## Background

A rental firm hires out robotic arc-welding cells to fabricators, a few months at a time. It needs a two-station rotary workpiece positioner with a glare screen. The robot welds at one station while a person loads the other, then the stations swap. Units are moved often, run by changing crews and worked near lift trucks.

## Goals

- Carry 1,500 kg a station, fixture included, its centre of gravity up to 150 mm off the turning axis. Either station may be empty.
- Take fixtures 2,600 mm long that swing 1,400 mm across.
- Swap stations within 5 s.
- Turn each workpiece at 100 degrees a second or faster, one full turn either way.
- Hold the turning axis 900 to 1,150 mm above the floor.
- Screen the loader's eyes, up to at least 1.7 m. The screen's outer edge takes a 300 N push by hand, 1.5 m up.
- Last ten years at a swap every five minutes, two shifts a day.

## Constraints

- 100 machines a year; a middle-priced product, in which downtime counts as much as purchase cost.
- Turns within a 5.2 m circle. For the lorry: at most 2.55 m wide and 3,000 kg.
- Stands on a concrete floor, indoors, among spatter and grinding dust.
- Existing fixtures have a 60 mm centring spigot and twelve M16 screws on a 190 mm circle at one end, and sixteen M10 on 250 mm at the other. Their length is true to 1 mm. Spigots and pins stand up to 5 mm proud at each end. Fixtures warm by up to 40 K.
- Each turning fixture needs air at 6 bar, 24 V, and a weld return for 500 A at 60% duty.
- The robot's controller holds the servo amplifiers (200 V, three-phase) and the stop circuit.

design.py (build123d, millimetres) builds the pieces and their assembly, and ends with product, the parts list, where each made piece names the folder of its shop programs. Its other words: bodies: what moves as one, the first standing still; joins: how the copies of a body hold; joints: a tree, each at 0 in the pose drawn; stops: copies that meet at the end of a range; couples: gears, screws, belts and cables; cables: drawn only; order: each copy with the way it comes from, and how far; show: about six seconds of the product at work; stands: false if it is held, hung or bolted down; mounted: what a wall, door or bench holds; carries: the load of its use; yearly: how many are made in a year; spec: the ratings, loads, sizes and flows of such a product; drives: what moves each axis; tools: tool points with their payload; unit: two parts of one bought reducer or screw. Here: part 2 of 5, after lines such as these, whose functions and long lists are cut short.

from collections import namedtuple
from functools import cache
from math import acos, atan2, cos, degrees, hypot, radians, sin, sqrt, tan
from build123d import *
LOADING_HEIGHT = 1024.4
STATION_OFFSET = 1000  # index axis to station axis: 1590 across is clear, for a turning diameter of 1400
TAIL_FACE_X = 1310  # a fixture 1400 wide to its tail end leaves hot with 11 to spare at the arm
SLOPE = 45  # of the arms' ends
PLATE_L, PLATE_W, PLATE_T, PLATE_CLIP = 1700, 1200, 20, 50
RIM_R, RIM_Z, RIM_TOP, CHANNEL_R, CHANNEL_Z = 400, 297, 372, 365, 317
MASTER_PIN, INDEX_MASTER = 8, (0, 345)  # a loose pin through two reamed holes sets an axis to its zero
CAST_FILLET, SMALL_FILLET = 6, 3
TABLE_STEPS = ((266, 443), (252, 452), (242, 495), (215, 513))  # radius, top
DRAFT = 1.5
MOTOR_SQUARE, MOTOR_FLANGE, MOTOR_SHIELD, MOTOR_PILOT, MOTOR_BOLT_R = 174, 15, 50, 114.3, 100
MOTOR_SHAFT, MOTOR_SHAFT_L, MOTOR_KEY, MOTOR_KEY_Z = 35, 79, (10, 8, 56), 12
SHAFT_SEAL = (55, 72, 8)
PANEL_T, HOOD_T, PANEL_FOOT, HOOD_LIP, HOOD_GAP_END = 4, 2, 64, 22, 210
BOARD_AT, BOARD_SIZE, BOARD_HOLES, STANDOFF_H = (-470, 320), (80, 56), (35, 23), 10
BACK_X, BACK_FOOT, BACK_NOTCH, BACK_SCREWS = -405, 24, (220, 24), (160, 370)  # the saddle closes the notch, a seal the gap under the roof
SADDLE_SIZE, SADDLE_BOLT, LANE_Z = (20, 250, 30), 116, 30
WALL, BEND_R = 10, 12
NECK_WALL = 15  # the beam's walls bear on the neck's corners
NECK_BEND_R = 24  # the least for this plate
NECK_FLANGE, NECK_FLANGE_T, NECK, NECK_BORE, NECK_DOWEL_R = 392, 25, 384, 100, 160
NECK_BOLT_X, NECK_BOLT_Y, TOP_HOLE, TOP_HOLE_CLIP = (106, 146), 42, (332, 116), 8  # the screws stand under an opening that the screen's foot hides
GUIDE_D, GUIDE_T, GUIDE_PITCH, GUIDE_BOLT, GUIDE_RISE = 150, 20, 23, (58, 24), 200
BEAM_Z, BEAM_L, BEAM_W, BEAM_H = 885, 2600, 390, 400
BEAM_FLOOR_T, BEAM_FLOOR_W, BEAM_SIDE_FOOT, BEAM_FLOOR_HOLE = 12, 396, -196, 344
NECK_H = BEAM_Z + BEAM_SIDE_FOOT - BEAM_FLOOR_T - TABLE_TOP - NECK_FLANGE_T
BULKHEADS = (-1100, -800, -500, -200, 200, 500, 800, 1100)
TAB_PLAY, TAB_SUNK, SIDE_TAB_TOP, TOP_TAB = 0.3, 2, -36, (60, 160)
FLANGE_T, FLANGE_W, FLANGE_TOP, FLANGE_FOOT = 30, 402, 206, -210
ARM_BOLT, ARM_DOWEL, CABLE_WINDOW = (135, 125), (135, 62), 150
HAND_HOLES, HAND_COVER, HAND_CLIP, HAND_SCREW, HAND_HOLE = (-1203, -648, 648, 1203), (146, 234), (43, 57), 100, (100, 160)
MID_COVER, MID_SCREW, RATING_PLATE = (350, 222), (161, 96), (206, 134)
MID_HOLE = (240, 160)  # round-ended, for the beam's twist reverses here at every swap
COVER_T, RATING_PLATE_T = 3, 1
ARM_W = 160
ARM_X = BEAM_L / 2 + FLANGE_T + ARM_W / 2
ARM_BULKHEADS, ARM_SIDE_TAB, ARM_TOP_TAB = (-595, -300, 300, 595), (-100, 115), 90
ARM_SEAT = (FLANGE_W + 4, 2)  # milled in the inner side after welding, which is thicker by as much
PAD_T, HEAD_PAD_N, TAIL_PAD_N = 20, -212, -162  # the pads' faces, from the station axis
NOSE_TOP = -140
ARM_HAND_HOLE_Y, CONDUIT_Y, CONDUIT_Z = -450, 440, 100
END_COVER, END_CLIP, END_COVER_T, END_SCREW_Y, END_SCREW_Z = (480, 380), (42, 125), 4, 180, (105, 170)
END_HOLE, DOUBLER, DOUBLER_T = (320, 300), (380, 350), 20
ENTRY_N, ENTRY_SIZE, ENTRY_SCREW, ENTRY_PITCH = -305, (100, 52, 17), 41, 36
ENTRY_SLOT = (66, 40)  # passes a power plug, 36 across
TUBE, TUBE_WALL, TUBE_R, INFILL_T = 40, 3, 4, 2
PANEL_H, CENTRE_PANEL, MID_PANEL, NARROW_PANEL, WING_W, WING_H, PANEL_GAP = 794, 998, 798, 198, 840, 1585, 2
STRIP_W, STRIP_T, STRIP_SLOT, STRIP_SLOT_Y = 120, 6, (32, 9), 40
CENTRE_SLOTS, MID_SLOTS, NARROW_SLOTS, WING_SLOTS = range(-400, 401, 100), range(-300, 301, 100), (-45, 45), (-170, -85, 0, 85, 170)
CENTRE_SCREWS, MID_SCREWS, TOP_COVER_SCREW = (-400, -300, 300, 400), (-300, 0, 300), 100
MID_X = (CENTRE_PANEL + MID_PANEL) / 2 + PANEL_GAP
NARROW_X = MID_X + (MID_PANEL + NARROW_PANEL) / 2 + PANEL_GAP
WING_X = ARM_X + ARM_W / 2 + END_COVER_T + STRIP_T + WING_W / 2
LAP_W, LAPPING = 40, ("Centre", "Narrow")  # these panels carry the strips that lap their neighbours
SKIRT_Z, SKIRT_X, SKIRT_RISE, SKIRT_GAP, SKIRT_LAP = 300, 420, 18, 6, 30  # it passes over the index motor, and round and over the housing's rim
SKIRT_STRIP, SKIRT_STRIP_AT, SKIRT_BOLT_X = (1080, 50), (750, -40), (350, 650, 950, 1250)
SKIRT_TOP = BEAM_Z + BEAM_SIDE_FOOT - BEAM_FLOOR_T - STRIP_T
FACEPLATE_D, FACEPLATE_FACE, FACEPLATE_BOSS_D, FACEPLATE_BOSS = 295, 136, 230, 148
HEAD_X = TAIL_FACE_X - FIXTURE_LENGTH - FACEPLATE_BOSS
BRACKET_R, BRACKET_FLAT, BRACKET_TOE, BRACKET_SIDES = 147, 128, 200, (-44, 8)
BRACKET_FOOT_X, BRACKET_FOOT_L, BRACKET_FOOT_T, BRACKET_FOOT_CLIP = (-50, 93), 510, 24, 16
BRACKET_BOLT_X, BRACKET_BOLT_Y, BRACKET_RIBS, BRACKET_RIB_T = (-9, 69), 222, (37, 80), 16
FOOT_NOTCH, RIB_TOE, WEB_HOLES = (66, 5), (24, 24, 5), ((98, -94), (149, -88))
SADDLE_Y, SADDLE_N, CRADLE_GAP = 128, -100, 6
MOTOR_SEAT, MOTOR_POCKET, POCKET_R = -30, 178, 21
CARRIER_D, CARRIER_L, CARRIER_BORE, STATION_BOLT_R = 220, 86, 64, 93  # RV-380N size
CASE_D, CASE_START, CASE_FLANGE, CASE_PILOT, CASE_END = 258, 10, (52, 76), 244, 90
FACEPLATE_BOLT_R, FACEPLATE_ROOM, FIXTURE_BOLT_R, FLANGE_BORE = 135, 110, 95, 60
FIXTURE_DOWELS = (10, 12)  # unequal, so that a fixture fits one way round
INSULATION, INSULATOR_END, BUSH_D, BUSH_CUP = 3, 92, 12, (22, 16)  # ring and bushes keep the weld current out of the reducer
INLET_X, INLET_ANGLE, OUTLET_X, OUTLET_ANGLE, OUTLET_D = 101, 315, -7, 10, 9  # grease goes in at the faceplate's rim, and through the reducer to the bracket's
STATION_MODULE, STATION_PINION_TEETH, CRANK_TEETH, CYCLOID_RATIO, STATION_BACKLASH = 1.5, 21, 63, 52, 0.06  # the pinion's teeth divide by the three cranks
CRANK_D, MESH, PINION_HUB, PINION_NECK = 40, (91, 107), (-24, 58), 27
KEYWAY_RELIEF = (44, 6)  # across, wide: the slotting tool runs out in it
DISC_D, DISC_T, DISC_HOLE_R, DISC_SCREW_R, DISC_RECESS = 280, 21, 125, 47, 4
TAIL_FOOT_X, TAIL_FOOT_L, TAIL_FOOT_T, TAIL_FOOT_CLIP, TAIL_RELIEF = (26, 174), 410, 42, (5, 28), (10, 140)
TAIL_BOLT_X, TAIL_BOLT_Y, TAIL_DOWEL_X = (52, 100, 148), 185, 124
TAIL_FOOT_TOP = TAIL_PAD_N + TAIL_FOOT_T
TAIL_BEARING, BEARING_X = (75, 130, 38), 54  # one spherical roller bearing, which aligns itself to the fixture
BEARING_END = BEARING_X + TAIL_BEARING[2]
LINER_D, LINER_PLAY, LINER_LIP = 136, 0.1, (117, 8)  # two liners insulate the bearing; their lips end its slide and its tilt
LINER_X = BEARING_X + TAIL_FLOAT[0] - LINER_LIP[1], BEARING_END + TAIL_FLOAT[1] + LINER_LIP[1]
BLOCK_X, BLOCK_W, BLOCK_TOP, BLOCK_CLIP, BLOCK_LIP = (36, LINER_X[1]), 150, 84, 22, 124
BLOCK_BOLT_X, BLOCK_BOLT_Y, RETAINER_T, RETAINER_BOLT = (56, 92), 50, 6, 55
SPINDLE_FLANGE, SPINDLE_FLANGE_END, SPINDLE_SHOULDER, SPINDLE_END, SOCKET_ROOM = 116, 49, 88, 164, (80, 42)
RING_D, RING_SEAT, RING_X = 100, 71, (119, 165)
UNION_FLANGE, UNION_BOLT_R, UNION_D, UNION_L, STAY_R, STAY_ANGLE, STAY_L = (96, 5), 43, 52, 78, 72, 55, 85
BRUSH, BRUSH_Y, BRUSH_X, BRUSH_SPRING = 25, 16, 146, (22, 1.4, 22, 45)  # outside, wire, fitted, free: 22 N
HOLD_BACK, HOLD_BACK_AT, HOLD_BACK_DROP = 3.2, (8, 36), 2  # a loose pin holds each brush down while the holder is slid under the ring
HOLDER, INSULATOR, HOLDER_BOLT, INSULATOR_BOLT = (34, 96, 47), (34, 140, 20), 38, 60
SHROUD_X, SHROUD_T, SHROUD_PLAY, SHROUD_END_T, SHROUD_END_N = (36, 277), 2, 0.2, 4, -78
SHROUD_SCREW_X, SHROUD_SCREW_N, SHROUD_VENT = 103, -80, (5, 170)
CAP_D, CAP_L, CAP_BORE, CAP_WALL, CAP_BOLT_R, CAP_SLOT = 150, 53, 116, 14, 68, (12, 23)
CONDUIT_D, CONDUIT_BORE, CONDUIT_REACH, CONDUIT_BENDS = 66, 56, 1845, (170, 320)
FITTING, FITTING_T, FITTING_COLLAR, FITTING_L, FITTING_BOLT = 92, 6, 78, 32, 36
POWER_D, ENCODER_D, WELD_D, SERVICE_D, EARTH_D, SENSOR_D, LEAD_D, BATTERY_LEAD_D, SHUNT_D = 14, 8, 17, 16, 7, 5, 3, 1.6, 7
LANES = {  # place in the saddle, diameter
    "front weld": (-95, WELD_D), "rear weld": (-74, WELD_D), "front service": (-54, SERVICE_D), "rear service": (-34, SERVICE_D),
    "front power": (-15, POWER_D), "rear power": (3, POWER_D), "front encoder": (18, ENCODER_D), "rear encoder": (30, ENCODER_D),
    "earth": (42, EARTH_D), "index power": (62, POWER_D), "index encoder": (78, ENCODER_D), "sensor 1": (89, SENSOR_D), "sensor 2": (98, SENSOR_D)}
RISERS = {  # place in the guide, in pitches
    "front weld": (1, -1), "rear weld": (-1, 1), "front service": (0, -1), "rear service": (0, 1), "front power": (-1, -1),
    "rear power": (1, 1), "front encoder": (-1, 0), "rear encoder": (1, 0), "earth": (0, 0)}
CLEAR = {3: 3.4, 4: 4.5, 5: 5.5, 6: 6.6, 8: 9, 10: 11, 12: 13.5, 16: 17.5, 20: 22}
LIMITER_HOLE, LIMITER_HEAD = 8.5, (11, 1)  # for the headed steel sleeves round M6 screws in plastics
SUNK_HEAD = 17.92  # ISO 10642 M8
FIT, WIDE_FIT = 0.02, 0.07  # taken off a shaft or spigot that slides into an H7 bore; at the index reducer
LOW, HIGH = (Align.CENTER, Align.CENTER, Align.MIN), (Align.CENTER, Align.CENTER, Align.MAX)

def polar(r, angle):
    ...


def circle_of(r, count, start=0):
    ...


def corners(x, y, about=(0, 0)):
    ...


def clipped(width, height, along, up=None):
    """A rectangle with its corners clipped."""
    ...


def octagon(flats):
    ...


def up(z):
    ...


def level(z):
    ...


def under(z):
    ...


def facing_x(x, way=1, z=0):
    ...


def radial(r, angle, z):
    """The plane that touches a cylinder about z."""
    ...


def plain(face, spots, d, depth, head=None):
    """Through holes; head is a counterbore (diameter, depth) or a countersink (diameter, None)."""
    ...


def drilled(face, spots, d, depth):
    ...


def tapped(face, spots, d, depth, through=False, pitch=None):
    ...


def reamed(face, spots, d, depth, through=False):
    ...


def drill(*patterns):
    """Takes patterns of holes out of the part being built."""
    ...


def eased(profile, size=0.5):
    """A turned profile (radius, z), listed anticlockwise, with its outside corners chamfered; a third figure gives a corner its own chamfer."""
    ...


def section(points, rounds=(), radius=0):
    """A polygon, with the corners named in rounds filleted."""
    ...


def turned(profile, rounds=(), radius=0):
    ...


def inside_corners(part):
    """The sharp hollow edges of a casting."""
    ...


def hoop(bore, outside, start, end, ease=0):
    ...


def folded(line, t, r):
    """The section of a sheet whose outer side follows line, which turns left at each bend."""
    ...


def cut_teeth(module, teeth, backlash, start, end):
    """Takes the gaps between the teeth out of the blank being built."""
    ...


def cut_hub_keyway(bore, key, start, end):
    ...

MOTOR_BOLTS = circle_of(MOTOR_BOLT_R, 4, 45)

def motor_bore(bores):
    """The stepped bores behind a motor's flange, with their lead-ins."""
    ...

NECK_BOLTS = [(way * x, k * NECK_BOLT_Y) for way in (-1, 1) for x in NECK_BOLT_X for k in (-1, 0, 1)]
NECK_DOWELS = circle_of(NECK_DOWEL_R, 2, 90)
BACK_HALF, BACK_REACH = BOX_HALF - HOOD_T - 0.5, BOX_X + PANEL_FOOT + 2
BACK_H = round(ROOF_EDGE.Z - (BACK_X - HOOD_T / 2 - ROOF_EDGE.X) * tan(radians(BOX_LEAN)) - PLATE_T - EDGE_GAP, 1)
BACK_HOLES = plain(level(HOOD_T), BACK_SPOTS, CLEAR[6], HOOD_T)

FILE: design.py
@cache
def make_box_back():
    """The rear wall, with a return inside each of the hood's end walls and a foot on each side of the saddle."""
    bend, foot_ends = 2 * HOOD_T, (SADDLE_SIZE[1] / 2 + 5, BACK_HALF - 5 * HOOD_T)
    with BuildPart() as part:
        extrude(folded([(BACK_REACH, -BACK_HALF), (BACK_X, -BACK_HALF), (BACK_X, BACK_HALF), (BACK_REACH, BACK_HALF)], HOOD_T, HOOD_T), BACK_H, dir=(0, 0, 1))
        with Locations((BACK_X, 0)):
            Box(3 * HOOD_T, *BACK_NOTCH, align=LOW, mode=Mode.SUBTRACT)
        foot = folded([(BACK_X - BACK_FOOT, 0), (BACK_X, 0), (BACK_X, bend + 1)], HOOD_T, HOOD_T)
        for y in (-sum(foot_ends) / 2, sum(foot_ends) / 2):
            with Locations((BACK_X, y)):
                Box(3 * HOOD_T, foot_ends[1] - foot_ends[0] + 2 * HOOD_T, bend + 1, align=LOW, mode=Mode.SUBTRACT)
            extrude(Plane.XZ.offset(-y) * foot, (foot_ends[1] - foot_ends[0]) / 2, both=True)
        drill(BACK_HOLES)
    return part.part


SADDLE_HOLES = {"bolts": plain(level(SADDLE_SIZE[2]), [(0, -SADDLE_BOLT), (0, SADDLE_BOLT)], LIMITER_HOLE, SADDLE_SIZE[2])}
CABLE_NIP = 0.3  # saddle and guide are so much narrower than the sheaths that they grip


@cache
def make_cable_saddle():
    with BuildPart() as part:
        Box(*SADDLE_SIZE, align=LOW)
        with BuildSketch(Plane.YZ):
            for y, d in LANES.values():
                with Locations((y, 0)):
                    SlotCenterToCenter(2 * (LANE_Z - PLATE_T), d - CABLE_NIP, rotation=90)
        extrude(amount=SADDLE_SIZE[0], both=True, mode=Mode.SUBTRACT)
        drill(*SADDLE_HOLES.values())
    return part.part


GUIDE_BOLTS = corners(*GUIDE_BOLT)
GUIDE_HOLES = {"bolts": plain(level(GUIDE_T), GUIDE_BOLTS, LIMITER_HOLE, GUIDE_T), "earth": plain(level(GUIDE_T), [(0, 0)], EARTH_D - CABLE_NIP, GUIDE_T)}


@cache
def make_cable_guide():
    """A cable with its plug on is pushed in from the rim; the earth lead is threaded, and crimped afterwards."""
    with BuildPart() as part:
        with BuildSketch():
            Circle(GUIDE_D / 2)
            for name, (i, j) in RISERS.items():
                if name != "earth":
                    with Locations(Pos(i * GUIDE_PITCH, j * GUIDE_PITCH) * Rot(0, 0, degrees(atan2(j, i)))):
                        Circle((LANES[name][1] - CABLE_NIP) / 2, mode=Mode.SUBTRACT)
                        Rectangle(GUIDE_D, round(0.85 * LANES[name][1]), align=(Align.MIN, Align.CENTER), mode=Mode.SUBTRACT)
        extrude(amount=GUIDE_T)
        drill(*GUIDE_HOLES.values())
    return part.part


BOARD_T, PLUG_PITCH = 1.6, 2.5
BOARD_PLUGS = {"J1": (-26, -6), "J2": (-18, 20), "J3": (0, 20), "J4": (18, 20)}  # battery in; index, front and rear encoder


@cache
def make_battery_board():
    with BuildPart() as part:
        with BuildSketch():
            Rectangle(*BOARD_SIZE)
            with Locations(*corners(*BOARD_HOLES)):
                Circle(1.6, mode=Mode.SUBTRACT)
        extrude(amount=BOARD_T)
    return part.part


# ================================================================ neck and beam
NECK_EARTH = (72, 48)
NECK_FLANGE_HOLES = {
    "bolts": plain(level(NECK_FLANGE_T), NECK_BOLTS, CLEAR[20], NECK_FLANGE_T),
    "dowels": reamed(level(NECK_FLANGE_T), NECK_DOWELS, 16, NECK_FLANGE_T, True),
    "guide": tapped(level(NECK_FLANGE_T), GUIDE_BOLTS, 6, 13),
    "earth": tapped(level(NECK_FLANGE_T), [NECK_EARTH], 8, 13),
    "front": tapped(Plane.XZ.offset(NECK_FLANGE / 2), [(x, 10) for x in (-45, -15, 15, 45)], 5, 8)}


@cache
def make_neck_flange():
    with BuildPart() as part:
        with BuildSketch():
            Polygon(*octagon(NECK_FLANGE), align=None)
            Circle(NECK_BORE / 2, mode=Mode.SUBTRACT)
        extrude(amount=NECK_FLANGE_T)
        drill(*NECK_FLANGE_HOLES.values())
    return part.part


@cache
def make_neck_half():
    with BuildPart() as part:
        extrude(folded([(NECK / 2, 0), *octagon(NECK)[:4], (-NECK / 2, 0)], NECK_WALL, NECK_BEND_R), NECK_H, dir=(0, 0, 1))
    return part.part


BEAM_FLOOR_HOLES = {"skirt": tapped(under(0), [(way * x, -way * SKIRT_STRIP_AT[1]) for way in (-1, 1) for x in SKIRT_BOLT_X], 8, BEAM_FLOOR_T, True)}


@cache
def make_beam_floor():
    with BuildPart() as part:
        with BuildSketch():
            Rectangle(BEAM_L, BEAM_FLOOR_W)
            Circle(BEAM_FLOOR_HOLE / 2, mode=Mode.SUBTRACT)
        extrude(amount=BEAM_FLOOR_T)
        drill(*BEAM_FLOOR_HOLES.values())
    return part.part


BEAM_FACE = Plane.XZ.offset(BEAM_W / 2)
BEAM_TOP_SCREWS = [*CENTRE_SCREWS, *(side * MID_X + x for side in (-1, 1) for x in MID_SCREWS)]
BEAM_HALF_HOLES = {
    "hand covers": tapped(BEAM_FACE, [(x, z) for x in HAND_HOLES for z in (-HAND_SCREW, HAND_SCREW)], 10, WALL, True),
    "centre cover": tapped(BEAM_FACE, corners(*MID_SCREW), 10, WALL, True),
    "screen": tapped(level(BEAM_H / 2), [(x, -STRIP_SLOT_Y) for x in BEAM_TOP_SCREWS], 8, WALL, True)}


@cache
def make_beam_half():
    """The front wall and half of the top; the seam lies under the screen."""
    with BuildPart() as part:
        line = [(0, BEAM_H / 2), (-BEAM_W / 2, BEAM_H / 2), (-BEAM_W / 2, BEAM_SIDE_FOOT)]
        extrude(Plane.YZ * folded(line, WALL, BEND_R), BEAM_L / 2, both=True)
        with BuildSketch(BEAM_FACE):
            SlotOverall(*MID_HOLE)
            with Locations(*[(x, 0) for x in HAND_HOLES]):
                SlotOverall(HAND_HOLE[1], HAND_HOLE[0], rotation=90)
            with Locations(*[(x, (BEAM_SIDE_FOOT + SIDE_TAB_TOP) / 2) for x in BULKHEADS]):
                Rectangle(WALL + TAB_PLAY, SIDE_TAB_TOP - BEAM_SIDE_FOOT)
        extrude(amount=-WALL, mode=Mode.SUBTRACT)
        with Locations(*[(x, -sum(TOP_TAB) / 2, BEAM_H / 2) for x in BULKHEADS]):
            Box(WALL + TAB_PLAY, TOP_TAB[1] - TOP_TAB[0], WALL, align=HIGH, mode=Mode.SUBTRACT)
        extrude(level(BEAM_H / 2) * section(clipped(*TOP_HOLE, TOP_HOLE_CLIP)), -WALL, mode=Mode.SUBTRACT)
        drill(*BEAM_HALF_HOLES.values())
    return part.part


TOP_COVER_HOLES = {"screen": tapped(level(WALL), corners(TOP_COVER_SCREW, STRIP_SLOT_Y), 8, WALL, True)}


@cache
def make_top_cover():
    """It hangs under the centre panel's foot, and closes the opening over the neck's screws."""
    with BuildPart() as part:
        extrude(section(clipped(TOP_HOLE[0] - 4, TOP_HOLE[1] - 4, TOP_HOLE_CLIP)), WALL)
        drill(*TOP_COVER_HOLES.values())
    return part.part


@cache
def make_beam_bulkhead():
    """Its tabs end short of the skin, and are welded in their slots."""
    side, top, out = BEAM_W / 2 - WALL, BEAM_H / 2 - WALL, WALL - TAB_SUNK
    tab = TOP_TAB[0] + TAB_PLAY, TOP_TAB[1] - TAB_PLAY
    half = [
        (side + out, BEAM_SIDE_FOOT), (side + out, SIDE_TAB_TOP - TAB_PLAY), (side, SIDE_TAB_TOP - TAB_PLAY), (side, top - 16), (side - 16, top),
        (tab[1], top), (tab[1], top + out), (tab[0], top + out), (tab[0], top)]
    with BuildPart() as part:
        with BuildSketch():
            Polygon(*half, *[(-y, z) for y, z in half[::-1]], align=None)
            Circle(100, mode=Mode.SUBTRACT)
        extrude(amount=WALL / 2, both=True)
    return part.part


ARM_BOLTS = corners(*ARM_BOLT) + [(0, ARM_BOLT[1]), (0, -ARM_BOLT[1]), (ARM_BOLT[0], 0), (-ARM_BOLT[0], 0)]
ARM_DOWELS = [ARM_DOWEL, (-ARM_DOWEL[0], ARM_DOWEL[1])]
BEAM_FLANGE_HOLES = {
    "arm": tapped(level(FLANGE_T), ARM_BOLTS, 20, FLANGE_T, True),
    "dowels": reamed(level(FLANGE_T), ARM_DOWELS, 16, 20)}


@cache
def make_beam_flange():
    with BuildPart() as part:
        with BuildSketch() as plate:
            with Locations((0, (FLANGE_TOP + FLANGE_FOOT) / 2)):
                Rectangle(FLANGE_W, FLANGE_TOP - FLANGE_FOOT)
            fillet(plate.vertices().group_by(Axis.Y)[-1], BEND_R + WALL + 4)
            with Locations((0, BEAM_H / 2 + 9)):
                Rectangle(STRIP_W + 6, 20, mode=Mode.SUBTRACT)
            Circle(CABLE_WINDOW / 2, mode=Mode.SUBTRACT)
        extrude(amount=FLANGE_T)
        drill(*BEAM_FLANGE_HOLES.values())
    return part.part


HAND_COVER_SCREWS = plain(level(COVER_T), [(0, -HAND_SCREW), (0, HAND_SCREW)], CLEAR[10], COVER_T)
MID_COVER_SCREWS = plain(level(COVER_T), corners(*MID_SCREW), CLEAR[10], COVER_T)
END_COVER_SCREWS = plain(level(END_COVER_T), [p for z in END_SCREW_Z for p in corners(END_SCREW_Y, z)], CLEAR[10], END_COVER_T)
WING_BOLTS = corners(STRIP_SLOT_Y, WING_SLOTS[-1])


@cache
def make_hand_cover():
    with BuildPart() as part:
        outline = clipped(*HAND_COVER, *HAND_CLIP)
        extrude(section(outline, outline, 12), COVER_T)
        drill(HAND_COVER_SCREWS)
    return part.part


@cache
def make_centre_cover():
    with BuildPart() as part:
        with BuildSketch():
            RectangleRounded(*MID_COVER, 12)
        extrude(amount=COVER_T)
        drill(MID_COVER_SCREWS)
    return part.part


@cache
def make_rating_plate():
    with BuildPart() as part:
        with BuildSketch():
            RectangleRounded(*RATING_PLATE, 3)
        extrude(amount=RATING_PLATE_T)
    return part.part


@cache
def make_end_cover():
    with BuildPart() as part:
        outline = clipped(*END_COVER, *END_CLIP)
        extrude(section(outline, outline, 12), END_COVER_T)
        drill(END_COVER_SCREWS, plain(level(END_COVER_T), WING_BOLTS, CLEAR[8], END_COVER_T))
    return part.part


# ================================================================ cross arms
STATION = Pos(0, -STATION_OFFSET, LOADING_HEIGHT) * Rot(SLOPE, 0, 0)
ARM_IN = BEAM_H / 2 - WALL


def reach(n, z):
    """How far from the beam's middle a plane of the slope, n off the station axis, lies at z above the beam's middle."""
    return STATION_OFFSET + (n + (LOADING_HEIGHT - BEAM_Z - z) * cos(radians(SLOPE))) / sin(radians(SLOPE))


def up_slope(n, z):
    """The same place, measured up the slope from the station axis."""
    return (z + BEAM_Z - LOADING_HEIGHT - n * cos(radians(SLOPE))) / sin(radians(SLOPE))


HEAD_BACK, TAIL_BACK = HEAD_PAD_N - PAD_T, TAIL_PAD_N - PAD_T
HEAD_TOP_END, TAIL_TOP_END = -reach(HEAD_BACK, BEAM_H / 2), reach(TAIL_BACK, BEAM_H / 2)
HEAD_FLOOR_END, NOSE_Y = -reach(HEAD_BACK, -ARM_IN), reach(TAIL_BACK, NOSE_TOP)
ENTRY_AT = Pos(-STATION_OFFSET, LOADING_HEIGHT - BEAM_Z) * Rot(0, 0, SLOPE) * Pos(0, ENTRY_N)
FITTING_BOLTS = corners(FITTING_BOLT, FITTING_BOLT)


def arm_side():
    """A side plate's outline (y, z) with its slots."""
    outline = [
        (HEAD_FLOOR_END, -ARM_IN), (NOSE_Y - WALL, -ARM_IN), (NOSE_Y - WALL, NOSE_TOP + WALL), (reach(TAIL_BACK, ARM_IN), ARM_IN), (-reach(HEAD_BACK, ARM_IN), ARM_IN)]
    with BuildSketch() as sketch:
        Polygon(*outline, align=None)
        with Locations(*[(y, sum(ARM_SIDE_TAB) / 2) for y in ARM_BULKHEADS]):
            Rectangle(WALL + TAB_PLAY, ARM_SIDE_TAB[1] - ARM_SIDE_TAB[0], mode=Mode.SUBTRACT)
    return sketch.sketch


OUTER_SIDE_HOLES = {
    "end cover": tapped(under(0), END_COVER_SCREWS.spots, 10, WALL, True),
    "wing": tapped(under(0), WING_BOLTS, 8, WALL, True),
    "hand cover": tapped(under(0), [(ARM_HAND_HOLE_Y, -HAND_SCREW), (ARM_HAND_HOLE_Y, HAND_SCREW)], 10, WALL, True),
    "fitting": tapped(level(WALL), corners(FITTING_BOLT, FITTING_BOLT, (CONDUIT_Y, CONDUIT_Z)), 6, WALL, True),
    "entry": tapped(Plane(Pos(0, 0, WALL) * ENTRY_AT), [(-ENTRY_SCREW, 0), (ENTRY_SCREW, 0)], 5, WALL, True)}


@cache
def make_arm_outer_side():
    with BuildPart() as part:
        extrude(arm_side(), WALL)
        with BuildSketch():
            RectangleRounded(*END_HOLE, 20)
            with Locations((ARM_HAND_HOLE_Y, 0)):
                SlotOverall(HAND_HOLE[1], HAND_HOLE[0], rotation=90)
            with Locations((CONDUIT_Y, CONDUIT_Z)):
                Circle(CONDUIT_BORE / 2 + 2)
            with Locations(ENTRY_AT):
                SlotOverall(*ENTRY_SLOT)
        extrude(amount=WALL, mode=Mode.SUBTRACT)
        drill(*OUTER_SIDE_HOLES.values())
    return part.part


def arm_joint_holes(t):
    return {"bolts": plain(level(t), ARM_BOLTS, CLEAR[20], t), "dowels": reamed(level(t), ARM_DOWELS, 16, t, True)}


INNER_SIDE_HOLES, DOUBLER_HOLES = arm_joint_holes(WALL), arm_joint_holes(DOUBLER_T)


@cache
def make_arm_inner_side():
    with BuildPart() as part:
        extrude(arm_side(), WALL + ARM_SEAT[1])
        with Locations(up(WALL)):
            Box(ARM_SEAT[0], BEAM_H, ARM_SEAT[1], align=LOW, mode=Mode.SUBTRACT)
        Cylinder(CABLE_WINDOW / 2, WALL, align=LOW, mode=Mode.SUBTRACT)
        drill(*INNER_SIDE_HOLES.values())
    return part.part


@cache
def make_arm_doubler():
    with BuildPart() as part:
        with BuildSketch():
            RectangleRounded(*DOUBLER, 20)
            Circle(CABLE_WINDOW / 2, mode=Mode.SUBTRACT)
        extrude(amount=DOUBLER_T)
        drill(*DOUBLER_HOLES.values())
    return part.part


ARM_TOP_HOLES = {"screen": tapped(level(WALL), [(ARM_X - NARROW_X + x, y) for x in NARROW_SLOTS for y in (-STRIP_SLOT_Y, STRIP_SLOT_Y)], 8, WALL, True)}


@cache
def make_arm_top():
    with BuildPart() as part:
        with BuildSketch():
            with Locations((0, (HEAD_TOP_END + TAIL_TOP_END) / 2)):
                Rectangle(ARM_W, TAIL_TOP_END - HEAD_TOP_END)
            with Locations(*[(0, y) for y in ARM_BULKHEADS]):
                Rectangle(ARM_TOP_TAB, WALL + TAB_PLAY, mode=Mode.SUBTRACT)
        extrude(amount=WALL)
        drill(*ARM_TOP_HOLES.values())
    return part.part


@cache
def make_arm_floor():
    with BuildPart() as part:
        with BuildSketch():
            with Locations((0, (HEAD_FLOOR_END + NOSE_Y) / 2)):
                Rectangle(ARM_W, NOSE_Y - HEAD_FLOOR_END)
        extrude(amount=WALL)
    return part.part


@cache
def make_arm_bulkhead():
    inside, out = ARM_W - 2 * WALL, WALL - TAB_SUNK
    with BuildPart() as part:
        with BuildSketch():
            Rectangle(inside, 2 * ARM_IN)
            with Locations((0, sum(ARM_SIDE_TAB) / 2)):
                Rectangle(inside + 2 * out, ARM_SIDE_TAB[1] - ARM_SIDE_TAB[0] - 2 * TAB_PLAY)
            with Locations((0, ARM_IN)):
                Rectangle(ARM_TOP_TAB - 2 * TAB_PLAY, 2 * out)
            SlotOverall(280, 90, rotation=90, mode=Mode.SUBTRACT)
        extrude(amount=WALL / 2, both=True)
    return part.part


@cache
def make_arm_nose():
    with BuildPart() as part:
        Box(ARM_W, NOSE_TOP + ARM_IN, WALL, align=LOW)
    return part.part


BRACKET_BOLTS = [(x, y) for x in BRACKET_BOLT_X for y in (-BRACKET_BOLT_Y, BRACKET_BOLT_Y)]
BRACKET_DOWELS = [(sum(BRACKET_BOLT_X) / 2, y) for y in (-BRACKET_BOLT_Y, BRACKET_BOLT_Y)]
HEAD_PAD_HOLES = {
    "bolts": tapped(level(0), [(x + HEAD_X + ARM_X, y) for x, y in BRACKET_BOLTS], 20, PAD_T, True),
    "dowels": reamed(level(0), [(x + HEAD_X + ARM_X, y) for x, y in BRACKET_DOWELS], 12, 13)}
HEAD_PAD_ENDS = up_slope(HEAD_PAD_N, -BEAM_H / 2), up_slope(HEAD_PAD_N, BEAM_H / 2)
PAD_TIP = 7


@cache
def make_head_pad():
    low, high = HEAD_PAD_ENDS
    with BuildPart() as part:
        side = section([(low + PAD_TIP, -PAD_TIP), (low + PAD_T, -PAD_T), (high + PAD_T, -PAD_T), (high, 0), (low + 2 * PAD_TIP, 0)])
        extrude(Plane.YZ * side, ARM_W / 2, both=True)
        drill(*HEAD_PAD_HOLES.values())
    return part.part


TAIL_BOLTS = [(x, y) for x in TAIL_BOLT_X for y in (-TAIL_BOLT_Y, TAIL_BOLT_Y)]
TAIL_DOWELS = [(TAIL_DOWEL_X, y) for y in (-TAIL_BOLT_Y, TAIL_BOLT_Y)]
TAIL_PAD_HOLES = {
    "bolts": tapped(level(0), [(x + TAIL_FACE_X - ARM_X, y) for x, y in TAIL_BOLTS], 12, PAD_T, True),
    "dowels": reamed(level(0), [(x + TAIL_FACE_X - ARM_X, y) for x, y in TAIL_DOWELS], 10, 13)}
TAIL_PAD_ENDS = up_slope(TAIL_BACK, NOSE_TOP), up_slope(TAIL_PAD_N, BEAM_H / 2)


@cache
def make_tail_pad():
    low, high = TAIL_PAD_ENDS
    with BuildPart() as part:
        extrude(Plane.YZ * section([(low, -PAD_T), (high + PAD_T, -PAD_T), (high, 0), (low, 0)]), ARM_W / 2, both=True)
        drill(*TAIL_PAD_HOLES.values())
    return part.part


# ================================================================ screen
VENT = plain(level(TUBE / 2), [(0, 0)], 4, TUBE_WALL)  # lets the air out of a frame as it is welded


def mitred_tube(length, *holes):
    """Along x, its long side on +z."""
    with BuildPart() as part:
        with BuildSketch(Plane.YZ):
            RectangleRounded(TUBE, TUBE, TUBE_R)
            RectangleRounded(TUBE - 2 * TUBE_WALL, TUBE - 2 * TUBE_WALL, TUBE_R - TUBE_WALL, mode=Mode.SUBTRACT)
        extrude(amount=length / 2, both=True)
        for way in (-1, 1):
            split(bisect_by=Plane((way * (length - TUBE) / 2, 0, 0), z_dir=(-way, 0, 1)))
        drill(*holes)
    return part.part


def infill(width, height):
    with BuildPart() as part:
        Box(width - 2 * TUBE, height - 2 * TUBE, INFILL_T)
    return part.part


def foot_strip(length, slots):
    with BuildPart() as part:
        with BuildSketch():
            Rectangle(length, STRIP_W)
            with Locations(*[(x, y) for x in slots for y in (-STRIP_SLOT_Y, STRIP_SLOT_Y)]):
                SlotOverall(*STRIP_SLOT, mode=Mode.SUBTRACT)
        extrude(amount=STRIP_T)
    return part.part


@cache
def make_panel_stile():
    return mitred_tube(PANEL_H, VENT)


@cache
def make_centre_rail():
    return mitred_tube(CENTRE_PANEL)


@cache
def make_mid_rail():
    return mitred_tube(MID_PANEL)


@cache
def make_narrow_rail():
    return mitred_tube(NARROW_PANEL)


@cache
def make_wing_stile():
    return mitred_tube(WING_H, VENT)


@cache
def make_wing_rail():
    return mitred_tube(WING_W)


@cache
def make_centre_infill():
    return infill(CENTRE_PANEL, PANEL_H)


@cache
def make_mid_infill():
    return infill(MID_PANEL, PANEL_H)


@cache
def make_narrow_infill():
    return infill(NARROW_PANEL, PANEL_H)


@cache
def make_wing_infill():
    return infill(WING_W, WING_H)


@cache
def make_centre_strip():
    return foot_strip(CENTRE_PANEL, CENTRE_SLOTS)


@cache
def make_mid_strip():
    return foot_strip(MID_PANEL, MID_SLOTS)


@cache
def make_narrow_strip():
    return foot_strip(NARROW_PANEL, NARROW_SLOTS)


@cache
def make_wing_strip():
    return foot_strip(BEAM_H, WING_SLOTS)


@cache
def make_lap_strip():
    with BuildPart() as part:
        Box(LAP_W, PANEL_H - 2, INFILL_T, align=LOW)
    return part.part


@cache
def make_skirt_sheet():
    """Drawn at its height above the floor; its inner end follows the housing's rim, the turntable and the neck."""
    foot = RIM_TOP + SKIRT_RISE
    outline = [(SKIRT_X, SKIRT_Z), (SKIRT_X, foot)]
    for r, top in (*TABLE_STEPS, (NECK_FLANGE / 2, SKIRT_TOP - SKIRT_GAP)):
        outline += [(r + SKIRT_GAP, foot), (r + SKIRT_GAP, top + SKIRT_GAP)]
        foot = top + SKIRT_GAP
    arm, end, high = ARM_X - ARM_W / 2 + 4, WING_X - WING_W / 2 + SKIRT_LAP, BEAM_Z - BEAM_H / 2 - 2
    with BuildPart() as part:
        extrude(section(outline + [(arm, SKIRT_TOP), (arm, high), (end, high), (end, SKIRT_Z)]), INFILL_T)
    return part.part


SKIRT_SCREWS = plain(under(0), [(x - SKIRT_STRIP_AT[0], 0) for x in SKIRT_BOLT_X], CLEAR[8], STRIP_T)


@cache
def make_skirt_strip():
    with BuildPart() as part:
        Box(*SKIRT_STRIP, STRIP_T, align=LOW)
        drill(SKIRT_SCREWS)
    return part.part


# ================================================================ headstock
BRACKET_FOOT_TOP = HEAD_PAD_N + BRACKET_FOOT_T
STATION_BOLTS = [polar(STATION_BOLT_R, 90 * k + a) for k in range(4) for a in (-20, 0, 20)]
BRACKET_BORE = [(MOTOR_PILOT, 5), (SHAFT_SEAL[1], 18), (CARRIER_BORE, -MOTOR_SEAT)]  # diameter, depth
STATION_MASTER = [polar(FACEPLATE_BOLT_R, 22.5)]
OUTLET_FACE = Plane(facing_x(0).location * radial(BRACKET_R + 1, OUTLET_ANGLE, OUTLET_X).location)
BRACKET_HOLES = {
    "foot": plain(level(BRACKET_FOOT_TOP), BRACKET_BOLTS, CLEAR[20], BRACKET_FOOT_T, head=(40, 2)),
    "dowels": reamed(level(BRACKET_FOOT_TOP), BRACKET_DOWELS, 12, BRACKET_FOOT_T, True),
    "carrier": plain(facing_x(BRACKET_SIDES[0], -1), STATION_BOLTS, CLEAR[12], -BRACKET_SIDES[0], head=(20, 28)),
    "motor": tapped(facing_x(MOTOR_SEAT, -1), MOTOR_BOLTS, 12, -MOTOR_SEAT, True),
    "clamps": drilled(facing_x(0), MOTOR_BOLTS, 14, 5),  # room for the heads of the fixture's screws
    "mastering": reamed(facing_x(BRACKET_SIDES[1]), STATION_MASTER, MASTER_PIN, BRACKET_SIDES[1] - BRACKET_SIDES[0], True),
    "outlet": tapped(OUTLET_FACE, [(0, 0)], 10, 13, pitch=1),
    "grease way": plain(OUTLET_FACE, [(0, 0)], OUTLET_D, BRACKET_R + 1.5 - CARRIER_BORE / 2),
    "cable clips": tapped(facing_x(BRACKET_SIDES[0], -1), [(way * y, -z) for y, z in WEB_HOLES for way in (-1, 1)], 6, 14),
    "lifting": tapped(level(BRACKET_FLAT), [(sum(BRACKET_SIDES) / 2, y) for y in (-58, 58)], 10, 16)}


@cache
def bracket_casting():
    """The ring bracket as cast; it draws from its foot."""
    foot, top = BRACKET_FOOT_TOP, BRACKET_FLAT
    lean = (top - foot) * tan(radians(1))
    touch = polar(BRACKET_R, degrees(atan2(foot, BRACKET_TOE) + acos(BRACKET_R / hypot(foot, BRACKET_TOE))))
    shoulder = (sqrt(BRACKET_R**2 - top**2), top)
    with BuildPart() as ribs:
        with BuildSketch(level(foot)):
            with Locations(*[(x, 0) for x in BRACKET_RIBS]):
                Rectangle(BRACKET_RIB_T, 2 * BRACKET_TOE)
            with Locations(*[(BRACKET_RIBS[1] / 2, y) for y in (8 - SADDLE_Y, SADDLE_Y - 8)]):
                Rectangle(BRACKET_RIBS[1], BRACKET_RIB_T + 4)
        extrude(amount=SADDLE_N - foot, taper=1.2)
        extrude(Plane.YZ * section([(BRACKET_TOE, foot), (SADDLE_Y, SADDLE_N), (-SADDLE_Y, SADDLE_N), (-BRACKET_TOE, foot)]), 100, both=True, mode=Mode.INTERSECT)
        for start, d in ((-10, CASE_D), (CASE_FLANGE[0] - 4, FACEPLATE_D)):
            with Locations(facing_x(start)):
                Cylinder(d / 2 + CRADLE_GAP, 110, align=LOW, mode=Mode.SUBTRACT)
    with BuildPart() as part:
        with BuildSketch(Plane.YZ):
            with BuildLine():
                Polyline((0, foot), (BRACKET_TOE, foot), touch)
                RadiusArc(touch, shoulder, -BRACKET_R)
                Line(shoulder, (0, top))
                mirror(about=Plane.YZ)
            make_face()
        extrude(amount=60, both=True)
        outer, inner = BRACKET_SIDES
        extrude(Plane.XZ * section([(outer, foot), (inner, foot), (inner - lean, top), (outer + lean, top)]), BRACKET_TOE, both=True, mode=Mode.INTERSECT)
        add(ribs.part)
        sole = section(clipped(BRACKET_FOOT_X[1] - BRACKET_FOOT_X[0], BRACKET_FOOT_L, BRACKET_FOOT_CLIP))
        extrude(Pos(sum(BRACKET_FOOT_X) / 2, 0, HEAD_PAD_N) * sole, BRACKET_FOOT_T, taper=DRAFT)
        fillet(inside_corners(part.solid()), SMALL_FILLET)
        # a pad at each toe of the middle rib, and a notch in the foot's upper end
        with BuildSketch(level(foot)):
            with Locations(*[(sum(BRACKET_BOLT_X) / 2 + 3, y) for y in (-BRACKET_TOE, BRACKET_TOE)]):
                RectangleRounded(*RIB_TOE[:2], 4)
        extrude(amount=RIB_TOE[2], taper=10)
        with BuildSketch(level(HEAD_PAD_N)):
            with Locations((sum(BRACKET_BOLT_X) / 2, BRACKET_FOOT_L / 2 + FOOT_NOTCH[1])):
                RectangleRounded(FOOT_NOTCH[0], 4 * FOOT_NOTCH[1], 6)
        extrude(amount=BRACKET_FOOT_T, taper=-DRAFT, mode=Mode.SUBTRACT)
    return part.part


@cache
def make_head_bracket():
    with BuildPart() as part:
        add(bracket_casting())
        with Locations(facing_x(0)):
            Cylinder(CARRIER_D / 2, BRACKET_SIDES[1], align=LOW, mode=Mode.SUBTRACT)
        with BuildSketch(facing_x(MOTOR_SEAT, -1)):
            RectangleRounded(MOTOR_POCKET, MOTOR_POCKET, POCKET_R)
        extrude(amount=20, mode=Mode.SUBTRACT)
        with Locations(facing_x(MOTOR_SEAT, -1)):
            add(motor_bore(BRACKET_BORE), mode=Mode.SUBTRACT)
        drill(*BRACKET_HOLES.values())
    return part.part


STATION_PINION_TIP = STATION_MODULE * (STATION_PINION_TEETH / 2 + 1)
KEYWAY_END = MOTOR_SEAT + MOTOR_KEY_Z + MOTOR_KEY[2] + 2
STATION_PINION_PROFILE = eased([
    (MOTOR_SHAFT / 2, PINION_HUB[0]), (SHAFT_SEAL[0] / 2, PINION_HUB[0]), (SHAFT_SEAL[0] / 2, PINION_HUB[1], 2), (PINION_NECK / 2, PINION_HUB[1]),
    (PINION_NECK / 2, MESH[0]), (STATION_PINION_TIP, MESH[0], 0), (STATION_PINION_TIP, MESH[1]), (CLEAR[8] / 2, MESH[1], 0),
    (CLEAR[8] / 2, MOTOR_SEAT + MOTOR_SHAFT_L, 0), (MOTOR_SHAFT / 2, MOTOR_SEAT + MOTOR_SHAFT_L)])

@cache
def make_station_pinion():
    with BuildPart() as part:
        add(turned(STATION_PINION_PROFILE))
        cut_teeth(STATION_MODULE, STATION_PINION_TEETH, STATION_BACKLASH, *MESH)
        with Locations(up(KEYWAY_END)):
            Cylinder(KEYWAY_RELIEF[0] / 2, KEYWAY_RELIEF[1], align=LOW, mode=Mode.SUBTRACT)
        cut_hub_keyway(MOTOR_SHAFT, MOTOR_KEY, PINION_HUB[0], KEYWAY_END)
    return part.part


FACEPLATE_BOLTS = circle_of(FACEPLATE_BOLT_R, 16, 11.25)
FACEPLATE_BACK, FACEPLATE_BORE = CASE_FLANGE[1] + INSULATION, CASE_PILOT + 2 * INSULATION
FACEPLATE_PROFILE = eased([
    (FACEPLATE_BORE / 2, FACEPLATE_BACK, 1), (FACEPLATE_D / 2, FACEPLATE_BACK, 0), (FACEPLATE_D / 2, FACEPLATE_FACE), (FACEPLATE_BOSS_D / 2, FACEPLATE_FACE),
    (FACEPLATE_BOSS_D / 2, FACEPLATE_BOSS, 1), (FLANGE_BORE / 2, FACEPLATE_BOSS, 1), (FLANGE_BORE / 2, FACEPLATE_BOSS - 10), (0, FACEPLATE_BOSS - 10),
    (0, FACEPLATE_ROOM + 8), (20, FACEPLATE_ROOM + 8), (20, FACEPLATE_ROOM), (FACEPLATE_BORE / 2, FACEPLATE_ROOM)])
FACEPLATE_HOLES = {
    "case": plain(level(FACEPLATE_FACE), FACEPLATE_BOLTS, BUSH_D, FACEPLATE_FACE - FACEPLATE_BACK, head=BUSH_CUP),
    "fixture": tapped(level(FACEPLATE_BOSS), circle_of(FIXTURE_BOLT_R, 12, 15), 16, 24),
    **{f"dowel {d}": reamed(level(FACEPLATE_BOSS), [spot], d, 12) for d, spot in zip(FIXTURE_DOWELS, circle_of(FIXTURE_BOLT_R, 2))},
    "mastering": reamed(under(FACEPLATE_BACK), [(x, -y) for x, y in STATION_MASTER], MASTER_PIN, 12),
    "inlet": tapped(radial(FACEPLATE_D / 2, INLET_ANGLE, INLET_X), [(0, 0)], 10, (FACEPLATE_D - FACEPLATE_BORE) / 2 + 0.2, True, pitch=1)}


@cache
def make_faceplate():
    with BuildPart() as part:
        add(turned(FACEPLATE_PROFILE))
        drill(*FACEPLATE_HOLES.values())
    return part.part


FACEPLATE_INSULATOR_PROFILE = eased([
    (CASE_PILOT / 2, CASE_FLANGE[1], 1), (FACEPLATE_D / 2, CASE_FLANGE[1], 0), (FACEPLATE_D / 2, FACEPLATE_BACK, 0), (FACEPLATE_BORE / 2 - FIT, FACEPLATE_BACK),
    (FACEPLATE_BORE / 2 - FIT, INSULATOR_END), (CASE_PILOT / 2, INSULATOR_END)])
FACEPLATE_INSULATOR_HOLES = {
    "screws": plain(level(FACEPLATE_BACK), FACEPLATE_BOLTS, CLEAR[10], INSULATION), "mastering": plain(level(FACEPLATE_BACK), STATION_MASTER, CLEAR[MASTER_PIN], INSULATION)}


@cache
def make_faceplate_insulator():
    with BuildPart() as part:
        add(turned(FACEPLATE_INSULATOR_PROFILE))
        drill(*FACEPLATE_INSULATOR_HOLES.values())
    return part.part


# ================================================================ tailstock
DISC_SCREWS = circle_of(DISC_SCREW_R, 8)
DISC_PROFILE = eased([
    (FLANGE_BORE / 2, 0, 3), (DISC_D / 2, 0, 1), (DISC_D / 2, DISC_T, 1), (SPINDLE_FLANGE / 2, DISC_T), (SPINDLE_FLANGE / 2, DISC_T - DISC_RECESS), (FLANGE_BORE / 2, DISC_T - DISC_RECESS)])
DISC_HOLES = {
    "fixture": tapped(under(0), circle_of(DISC_HOLE_R, 16, 11.25), 10, DISC_T, True),
    "dowels": reamed(under(0), circle_of(DISC_HOLE_R, 4), 6, DISC_T, True),
    "spindle": plain(under(0), DISC_SCREWS, CLEAR[8], DISC_T - DISC_RECESS, head=(SUNK_HEAD, None))}


@cache
def make_tail_disc():
    with BuildPart() as part:
        add(turned(DISC_PROFILE))
        drill(*DISC_HOLES.values())
    return part.part


JOURNAL_R, NUT_L = TAIL_BEARING[0] / 2, 15
TAIL_JOURNAL, RING_JOURNAL = TAIL_BEARING[0] + 0.02, RING_SEAT + 0.09  # press fits
SPINDLE_RELIEF = (BEARING_END - 3, BEARING_END + 1, JOURNAL_R - 1.5)  # from, to, radius
SPINDLE_PROFILE = eased([
    (SOCKET_ROOM[0] / 2, DISC_T - DISC_RECESS), ((SPINDLE_FLANGE - FIT) / 2, DISC_T - DISC_RECESS), ((SPINDLE_FLANGE - FIT) / 2, SPINDLE_FLANGE_END), (SPINDLE_SHOULDER / 2, SPINDLE_FLANGE_END),
    (SPINDLE_SHOULDER / 2, BEARING_X), (TAIL_JOURNAL / 2, BEARING_X), (TAIL_JOURNAL / 2, SPINDLE_RELIEF[0], 0), (SPINDLE_RELIEF[2], SPINDLE_RELIEF[0]), (SPINDLE_RELIEF[2], SPINDLE_RELIEF[1]),
    (JOURNAL_R, SPINDLE_RELIEF[1], 0), (JOURNAL_R, RING_X[0], 1.3), (RING_JOURNAL / 2, RING_X[0]), (RING_JOURNAL / 2, SPINDLE_END, 1), (FLANGE_BORE / 2, SPINDLE_END),
    (FLANGE_BORE / 2, SOCKET_ROOM[1]), (SOCKET_ROOM[0] / 2, SOCKET_ROOM[1])])
BRIDGE_SCREWS = circle_of(34.5, 2)
SPINDLE_HOLES = {"disc": tapped(under(DISC_T - DISC_RECESS), DISC_SCREWS, 8, 16), "bridge": tapped(under(SOCKET_ROOM[1]), BRIDGE_SCREWS, 4, 8)}


@cache
def make_tail_spindle():
    with BuildPart() as part:
        add(turned(SPINDLE_PROFILE))
        drill(*SPINDLE_HOLES.values())
    return part.part


LINER_L = (LINER_X[1] - LINER_X[0]) / 2
LINER_PROFILE = eased([
    (LINER_LIP[0] / 2, 0), ((LINER_D - LINER_PLAY) / 2, 0), ((LINER_D - LINER_PLAY) / 2, LINER_L), ((TAIL_BEARING[1] + LINER_PLAY) / 2, LINER_L),
    ((TAIL_BEARING[1] + LINER_PLAY) / 2, LINER_LIP[1]), (LINER_LIP[0] / 2, LINER_LIP[1])])
RING_L = RING_X[1] - RING_X[0]
SLIP_RING_PROFILE = eased([(RING_SEAT / 2, 0), (RING_D / 2, 0), (RING_D / 2, RING_L, 2), (RING_SEAT / 2, RING_L)])
UNION_BOLTS = circle_of(UNION_BOLT_R, 4, 10)
SLIP_RING_HOLES = {"union": tapped(level(RING_L), UNION_BOLTS, 4, 13)}


@cache
def make_bearing_liner():
    with BuildPart() as part:
        add(turned(LINER_PROFILE))
    return part.part


@cache
def make_slip_ring():
    with BuildPart() as part:
        add(turned(SLIP_RING_PROFILE))
        drill(*SLIP_RING_HOLES.values())
    return part.part


BRIDGE_T, SERVICE_BODY, SERVICE_FLANGE, SERVICE_SCREWS = 4, 20, (48, 28, 4), circle_of(19, 2)
BRIDGE_HOLES = plain(level(BRIDGE_T), BRIDGE_SCREWS, CLEAR[4], BRIDGE_T)
BRIDGE_SOCKET = {"socket": tapped(level(BRIDGE_T), SERVICE_SCREWS, 4, BRIDGE_T, True)}


@cache
def make_socket_bridge():
    with BuildPart() as part:
        with BuildSketch():
            SlotOverall(SOCKET_ROOM[0] - 1, 32)
            Circle(SERVICE_BODY / 2 + 0.3, mode=Mode.SUBTRACT)
        extrude(amount=BRIDGE_T)
        drill(BRIDGE_HOLES, *BRIDGE_SOCKET.values())
    return part.part


BLOCK_BOLTS = [(x, y) for x in BLOCK_BOLT_X for y in (-BLOCK_BOLT_Y, BLOCK_BOLT_Y)]
BLOCK_DOWELS = [(sum(BLOCK_BOLT_X) / 2, y) for y in (-22, 22)]
INSULATOR_BOLTS, HOLDER_BOLTS = [(0, -INSULATOR_BOLT), (0, INSULATOR_BOLT)], [(0, -HOLDER_BOLT), (0, HOLDER_BOLT)]
TAIL_FOOT_HOLES = {
    "pad": plain(level(TAIL_FOOT_TOP), TAIL_BOLTS, CLEAR[12], TAIL_FOOT_T),
    "pad dowels": reamed(level(TAIL_FOOT_TOP), TAIL_DOWELS, 10, TAIL_FOOT_T, True),
    "block dowels": reamed(level(TAIL_FOOT_TOP), BLOCK_DOWELS, 10, 15),
    "insulator": tapped(level(TAIL_FOOT_TOP), [(BRUSH_X, y) for _, y in INSULATOR_BOLTS], 6, 13),
    "block": plain(under(TAIL_PAD_N), BLOCK_BOLTS, CLEAR[16], TAIL_FOOT_T, head=(26, 17))}
TAIL_FOOT_EDGE = [  # from the relief behind the disc round the upper end
    (TAIL_FOOT_X[0] + TAIL_RELIEF[0], TAIL_RELIEF[1]), (TAIL_FOOT_X[0], sum(TAIL_RELIEF)), (TAIL_FOOT_X[0], TAIL_FOOT_L / 2 - TAIL_FOOT_CLIP[0]), (TAIL_FOOT_X[0] + TAIL_FOOT_CLIP[0], TAIL_FOOT_L / 2),
    (TAIL_FOOT_X[1] - TAIL_FOOT_CLIP[1], TAIL_FOOT_L / 2), (TAIL_FOOT_X[1], TAIL_FOOT_L / 2 - TAIL_FOOT_CLIP[1])]
TAIL_FOOT_OUTLINE = [(x, -y) for x, y in TAIL_FOOT_EDGE] + TAIL_FOOT_EDGE[::-1]


@cache
def make_tail_foot():
    with BuildPart() as part:
        relief = [TAIL_FOOT_OUTLINE[0], TAIL_FOOT_OUTLINE[-1]]
        extrude(level(TAIL_PAD_N) * section(TAIL_FOOT_OUTLINE, relief, 10), TAIL_FOOT_T)
        drill(*TAIL_FOOT_HOLES.values())
    return part.part


def block_outline(grow=0, foot=TAIL_FOOT_TOP):
    """The bearing block's section (y, z), grown on its sides and top."""
    y, z, clip = BLOCK_W / 2 + grow, BLOCK_TOP + grow, BLOCK_CLIP + grow * (2 - sqrt(2))
    return [(y, foot), (y, z - clip), (y - clip, z), (clip - y, z), (-y, z - clip), (-y, foot)]


def shroud_screws(grow):
    """The faces and spots of the three screws that hold the tail cover."""
    sides = [Plane((SHROUD_SCREW_X, way * (BLOCK_W / 2 + grow), SHROUD_SCREW_N), x_dir=(1, 0, 0), z_dir=(0, way, 0)) for way in (-1, 1)]
    return [(level(BLOCK_TOP + grow), [(SHROUD_SCREW_X, 0)]), *((side, [(0, 0)]) for side in sides)]


RETAINER_BOLTS, SEAT = corners(RETAINER_BOLT, RETAINER_BOLT), LINER_D / 2
BLOCK_BORE = [(BLOCK_LIP / 2, BLOCK_X[0]), (BLOCK_LIP / 2, LINER_X[0]), (SEAT, LINER_X[0]), (SEAT, BLOCK_X[1] - 1), (SEAT + 1, BLOCK_X[1])]
BLOCK_HOLES = {
    "foot": tapped(under(TAIL_FOOT_TOP), BLOCK_BOLTS, 16, 28),
    "dowels": reamed(under(TAIL_FOOT_TOP), BLOCK_DOWELS, 10, 16),
    "retainer": tapped(facing_x(BLOCK_X[1]), RETAINER_BOLTS, 6, 13),
    **{f"cover {k}": tapped(face, spots, 5, 10) for k, (face, spots) in enumerate(shroud_screws(0))}}


@cache
def make_tail_block():
    with BuildPart() as part:
        extrude(facing_x(BLOCK_X[0]) * section(block_outline()), BLOCK_X[1] - BLOCK_X[0])
        with Locations(facing_x(0)):
            add(turned([(0, BLOCK_X[0]), *BLOCK_BORE, (0, BLOCK_X[1])]), mode=Mode.SUBTRACT)
        drill(*BLOCK_HOLES.values())
    return part.part


RETAINER_HOLES = plain(level(RETAINER_T), RETAINER_BOLTS, CLEAR[6], RETAINER_T)
RETAINER_STAY = {"stay": tapped(level(RETAINER_T), [polar(STAY_R, STAY_ANGLE)], 6, RETAINER_T, True)}


@cache
def make_bearing_retainer():
    with BuildPart() as part:
        with BuildSketch():
            RectangleRounded(138, 138, 14)
            Circle(BLOCK_LIP / 2, mode=Mode.SUBTRACT)
        extrude(amount=RETAINER_T)
        drill(RETAINER_HOLES, *RETAINER_STAY.values())
    return part.part


INSULATOR_HOLES = {
    "foot": plain(level(INSULATOR[2]), INSULATOR_BOLTS, LIMITER_HOLE, INSULATOR[2]),
    "holder": plain(under(0), HOLDER_BOLTS, LIMITER_HOLE, INSULATOR[2], head=(12, 11))}


@cache
def make_brush_insulator():
    with BuildPart() as part:
        Box(*INSULATOR, align=LOW)
        drill(*INSULATOR_HOLES.values())
    return part.part


TERMINALS, BRUSH_WAYS = [(HOLDER_BOLT, 33), (-HOLDER_BOLT, 33)], [(0, -BRUSH_Y), (0, BRUSH_Y)]  # the cable's, the shunts'
SHUNT_SLOT, SHUNT_Z = (8, 27), 32  # width and floor; a shunt rises in it as its brush wears by 8
HOLDER_HOLES = {
    "insulator": tapped(under(0), HOLDER_BOLTS, 6, 13),
    "terminal": tapped(facing_x(HOLDER[0] / 2), TERMINALS, 10, 18),
    "hold-back": plain(facing_x(HOLDER[0] / 2), [(way * HOLD_BACK_AT[0], HOLD_BACK_AT[1]) for way in (-1, 1)], HOLD_BACK, HOLDER[0])}


@cache
def make_brush_holder():
    with BuildPart() as part:
        Box(*HOLDER, align=LOW)
        with Locations(*BRUSH_WAYS):
            Box(BRUSH, BRUSH, HOLDER[2], align=LOW, mode=Mode.SUBTRACT)
        with Locations(*[(x, y, SHUNT_SLOT[1]) for x, y in BRUSH_WAYS]):
            Box(HOLDER[0], SHUNT_SLOT[0], HOLDER[2], align=(Align.MIN, Align.CENTER, Align.MIN), mode=Mode.SUBTRACT)
        drill(*HOLDER_HOLES.values())
    return part.part


@cache
def make_brush_spring():
    outside, wire, fitted, _ = BRUSH_SPRING
    with BuildPart() as part:
        add(turned(hoop(outside - 2 * wire, outside, 0, fitted)))
    return part.part


SHROUD_OUT, SHROUD_FOOT, SHROUD_KNEE = SHROUD_PLAY + SHROUD_T, TAIL_FOOT_TOP + 1, TAIL_FOOT_X[1] + 4
SHROUD_SCREWS = [plain(face, spots, CLEAR[5], SHROUD_T) for face, spots in [shroud_screws(SHROUD_T)[0], *shroud_screws(SHROUD_OUT)[1:]]]


@cache
def make_tail_cover():
    """It lies on the block's top; its sides rise toward the end cap."""
    line = [(y, z - SHROUD_PLAY) for y, z in block_outline(SHROUD_OUT, SHROUD_FOOT + SHROUD_PLAY)]
    with BuildPart() as part:
        extrude(facing_x(SHROUD_X[0]) * folded(line, SHROUD_T, SHROUD_T), SHROUD_X[1] - SHROUD_X[0], dir=(1, 0, 0))
        rise = section([(SHROUD_KNEE, SHROUD_FOOT), (SHROUD_X[1], SHROUD_FOOT), (SHROUD_X[1], SHROUD_END_N)])
        extrude(Plane.XZ * rise, BLOCK_W, both=True, mode=Mode.SUBTRACT)
        drill(*SHROUD_SCREWS, *(plain(holes.face, [(SHROUD_VENT[1] - SHROUD_SCREW_X, 0)], SHROUD_VENT[0], SHROUD_T) for holes in SHROUD_SCREWS[1:]))
    return part.part


CAP_BOLTS = circle_of(CAP_BOLT_R, 4, 45)
SHROUD_END_HOLES = {"cap": tapped(level(SHROUD_END_T), CAP_BOLTS, 6, SHROUD_END_T, True)}


@cache
def make_tail_cover_end():
    outline = [(y, z - SHROUD_PLAY) for y, z in block_outline(SHROUD_PLAY, SHROUD_END_N + SHROUD_PLAY)]
    with BuildPart() as part:
        extrude(section(outline, outline[1:-1], SHROUD_T), SHROUD_END_T)
        Cylinder(CAP_BORE / 2, SHROUD_END_T, align=LOW, mode=Mode.SUBTRACT)
        drill(*SHROUD_END_HOLES.values())
    return part.part


BELLY_RUN, BELLY_RISE = SHROUD_X[1] - SHROUD_END_T - SHROUD_KNEE, (SHROUD_END_N - SHROUD_FOOT) / (SHROUD_X[1] - SHROUD_KNEE)


@cache
def make_tail_cover_belly():
    with BuildPart() as part:
        Box(BELLY_RUN * hypot(1, BELLY_RISE), BLOCK_W + 2 * SHROUD_PLAY, SHROUD_T, align=(Align.MIN, Align.CENTER, Align.MIN))
    return part.part


END_CAP_PROFILE = eased([
    (CAP_BORE / 2, 0), (CAP_D / 2, 0), (CAP_D / 2, CAP_L, 4), (CONDUIT_BORE / 2 + 2, CAP_L), (CONDUIT_BORE / 2 + 2, CAP_L - CAP_WALL, 2), (CAP_BORE / 2, CAP_L - CAP_WALL)])
END_CAP_HOLES = {"cover": plain(level(CAP_L - CAP_SLOT[1]), CAP_BOLTS, CLEAR[6], CAP_L - CAP_SLOT[1]), "fitting": tapped(level(CAP_L), FITTING_BOLTS, 6, CAP_WALL, True)}


@cache
def make_end_cap():
    with BuildPart() as part:
        add(turned(END_CAP_PROFILE))
        with BuildSketch(level(CAP_L)):
            with PolarLocations(CAP_BOLT_R + CAP_SLOT[0], len(CAP_BOLTS), 45):
                SlotCenterToCenter(2 * CAP_SLOT[0], CAP_SLOT[0])
        extrude(amount=-CAP_SLOT[1], mode=Mode.SUBTRACT)
        drill(*END_CAP_HOLES.values())
    return part.part


# ================================================================ bought: fasteners
CAP_HEAD = {3: (5.5, 2.5), 4: (7, 3), 5: (8.5, 4), 6: (10, 5), 8: (13, 6), 10: (16, 8), 12: (18, 10), 16: (24, 14), 20: (30, 17)}  # across, key
BUTTON_HEAD = {5: (9.5, 2.75, 3), 8: (14, 4.4, 5), 10: (17.5, 5.5, 6)}  # across, high, key
WASHERS = {10: (10.5, 20, 2), 16: (17, 30, 3), 20: (21, 37, 3)}
TAPER_PLUG_L, SEAL_WASHER, FLANGED = 8, (8.7, 14, 1), {"Screen screw": 16, "Top cover screw": 16, "Wing screw": 20}
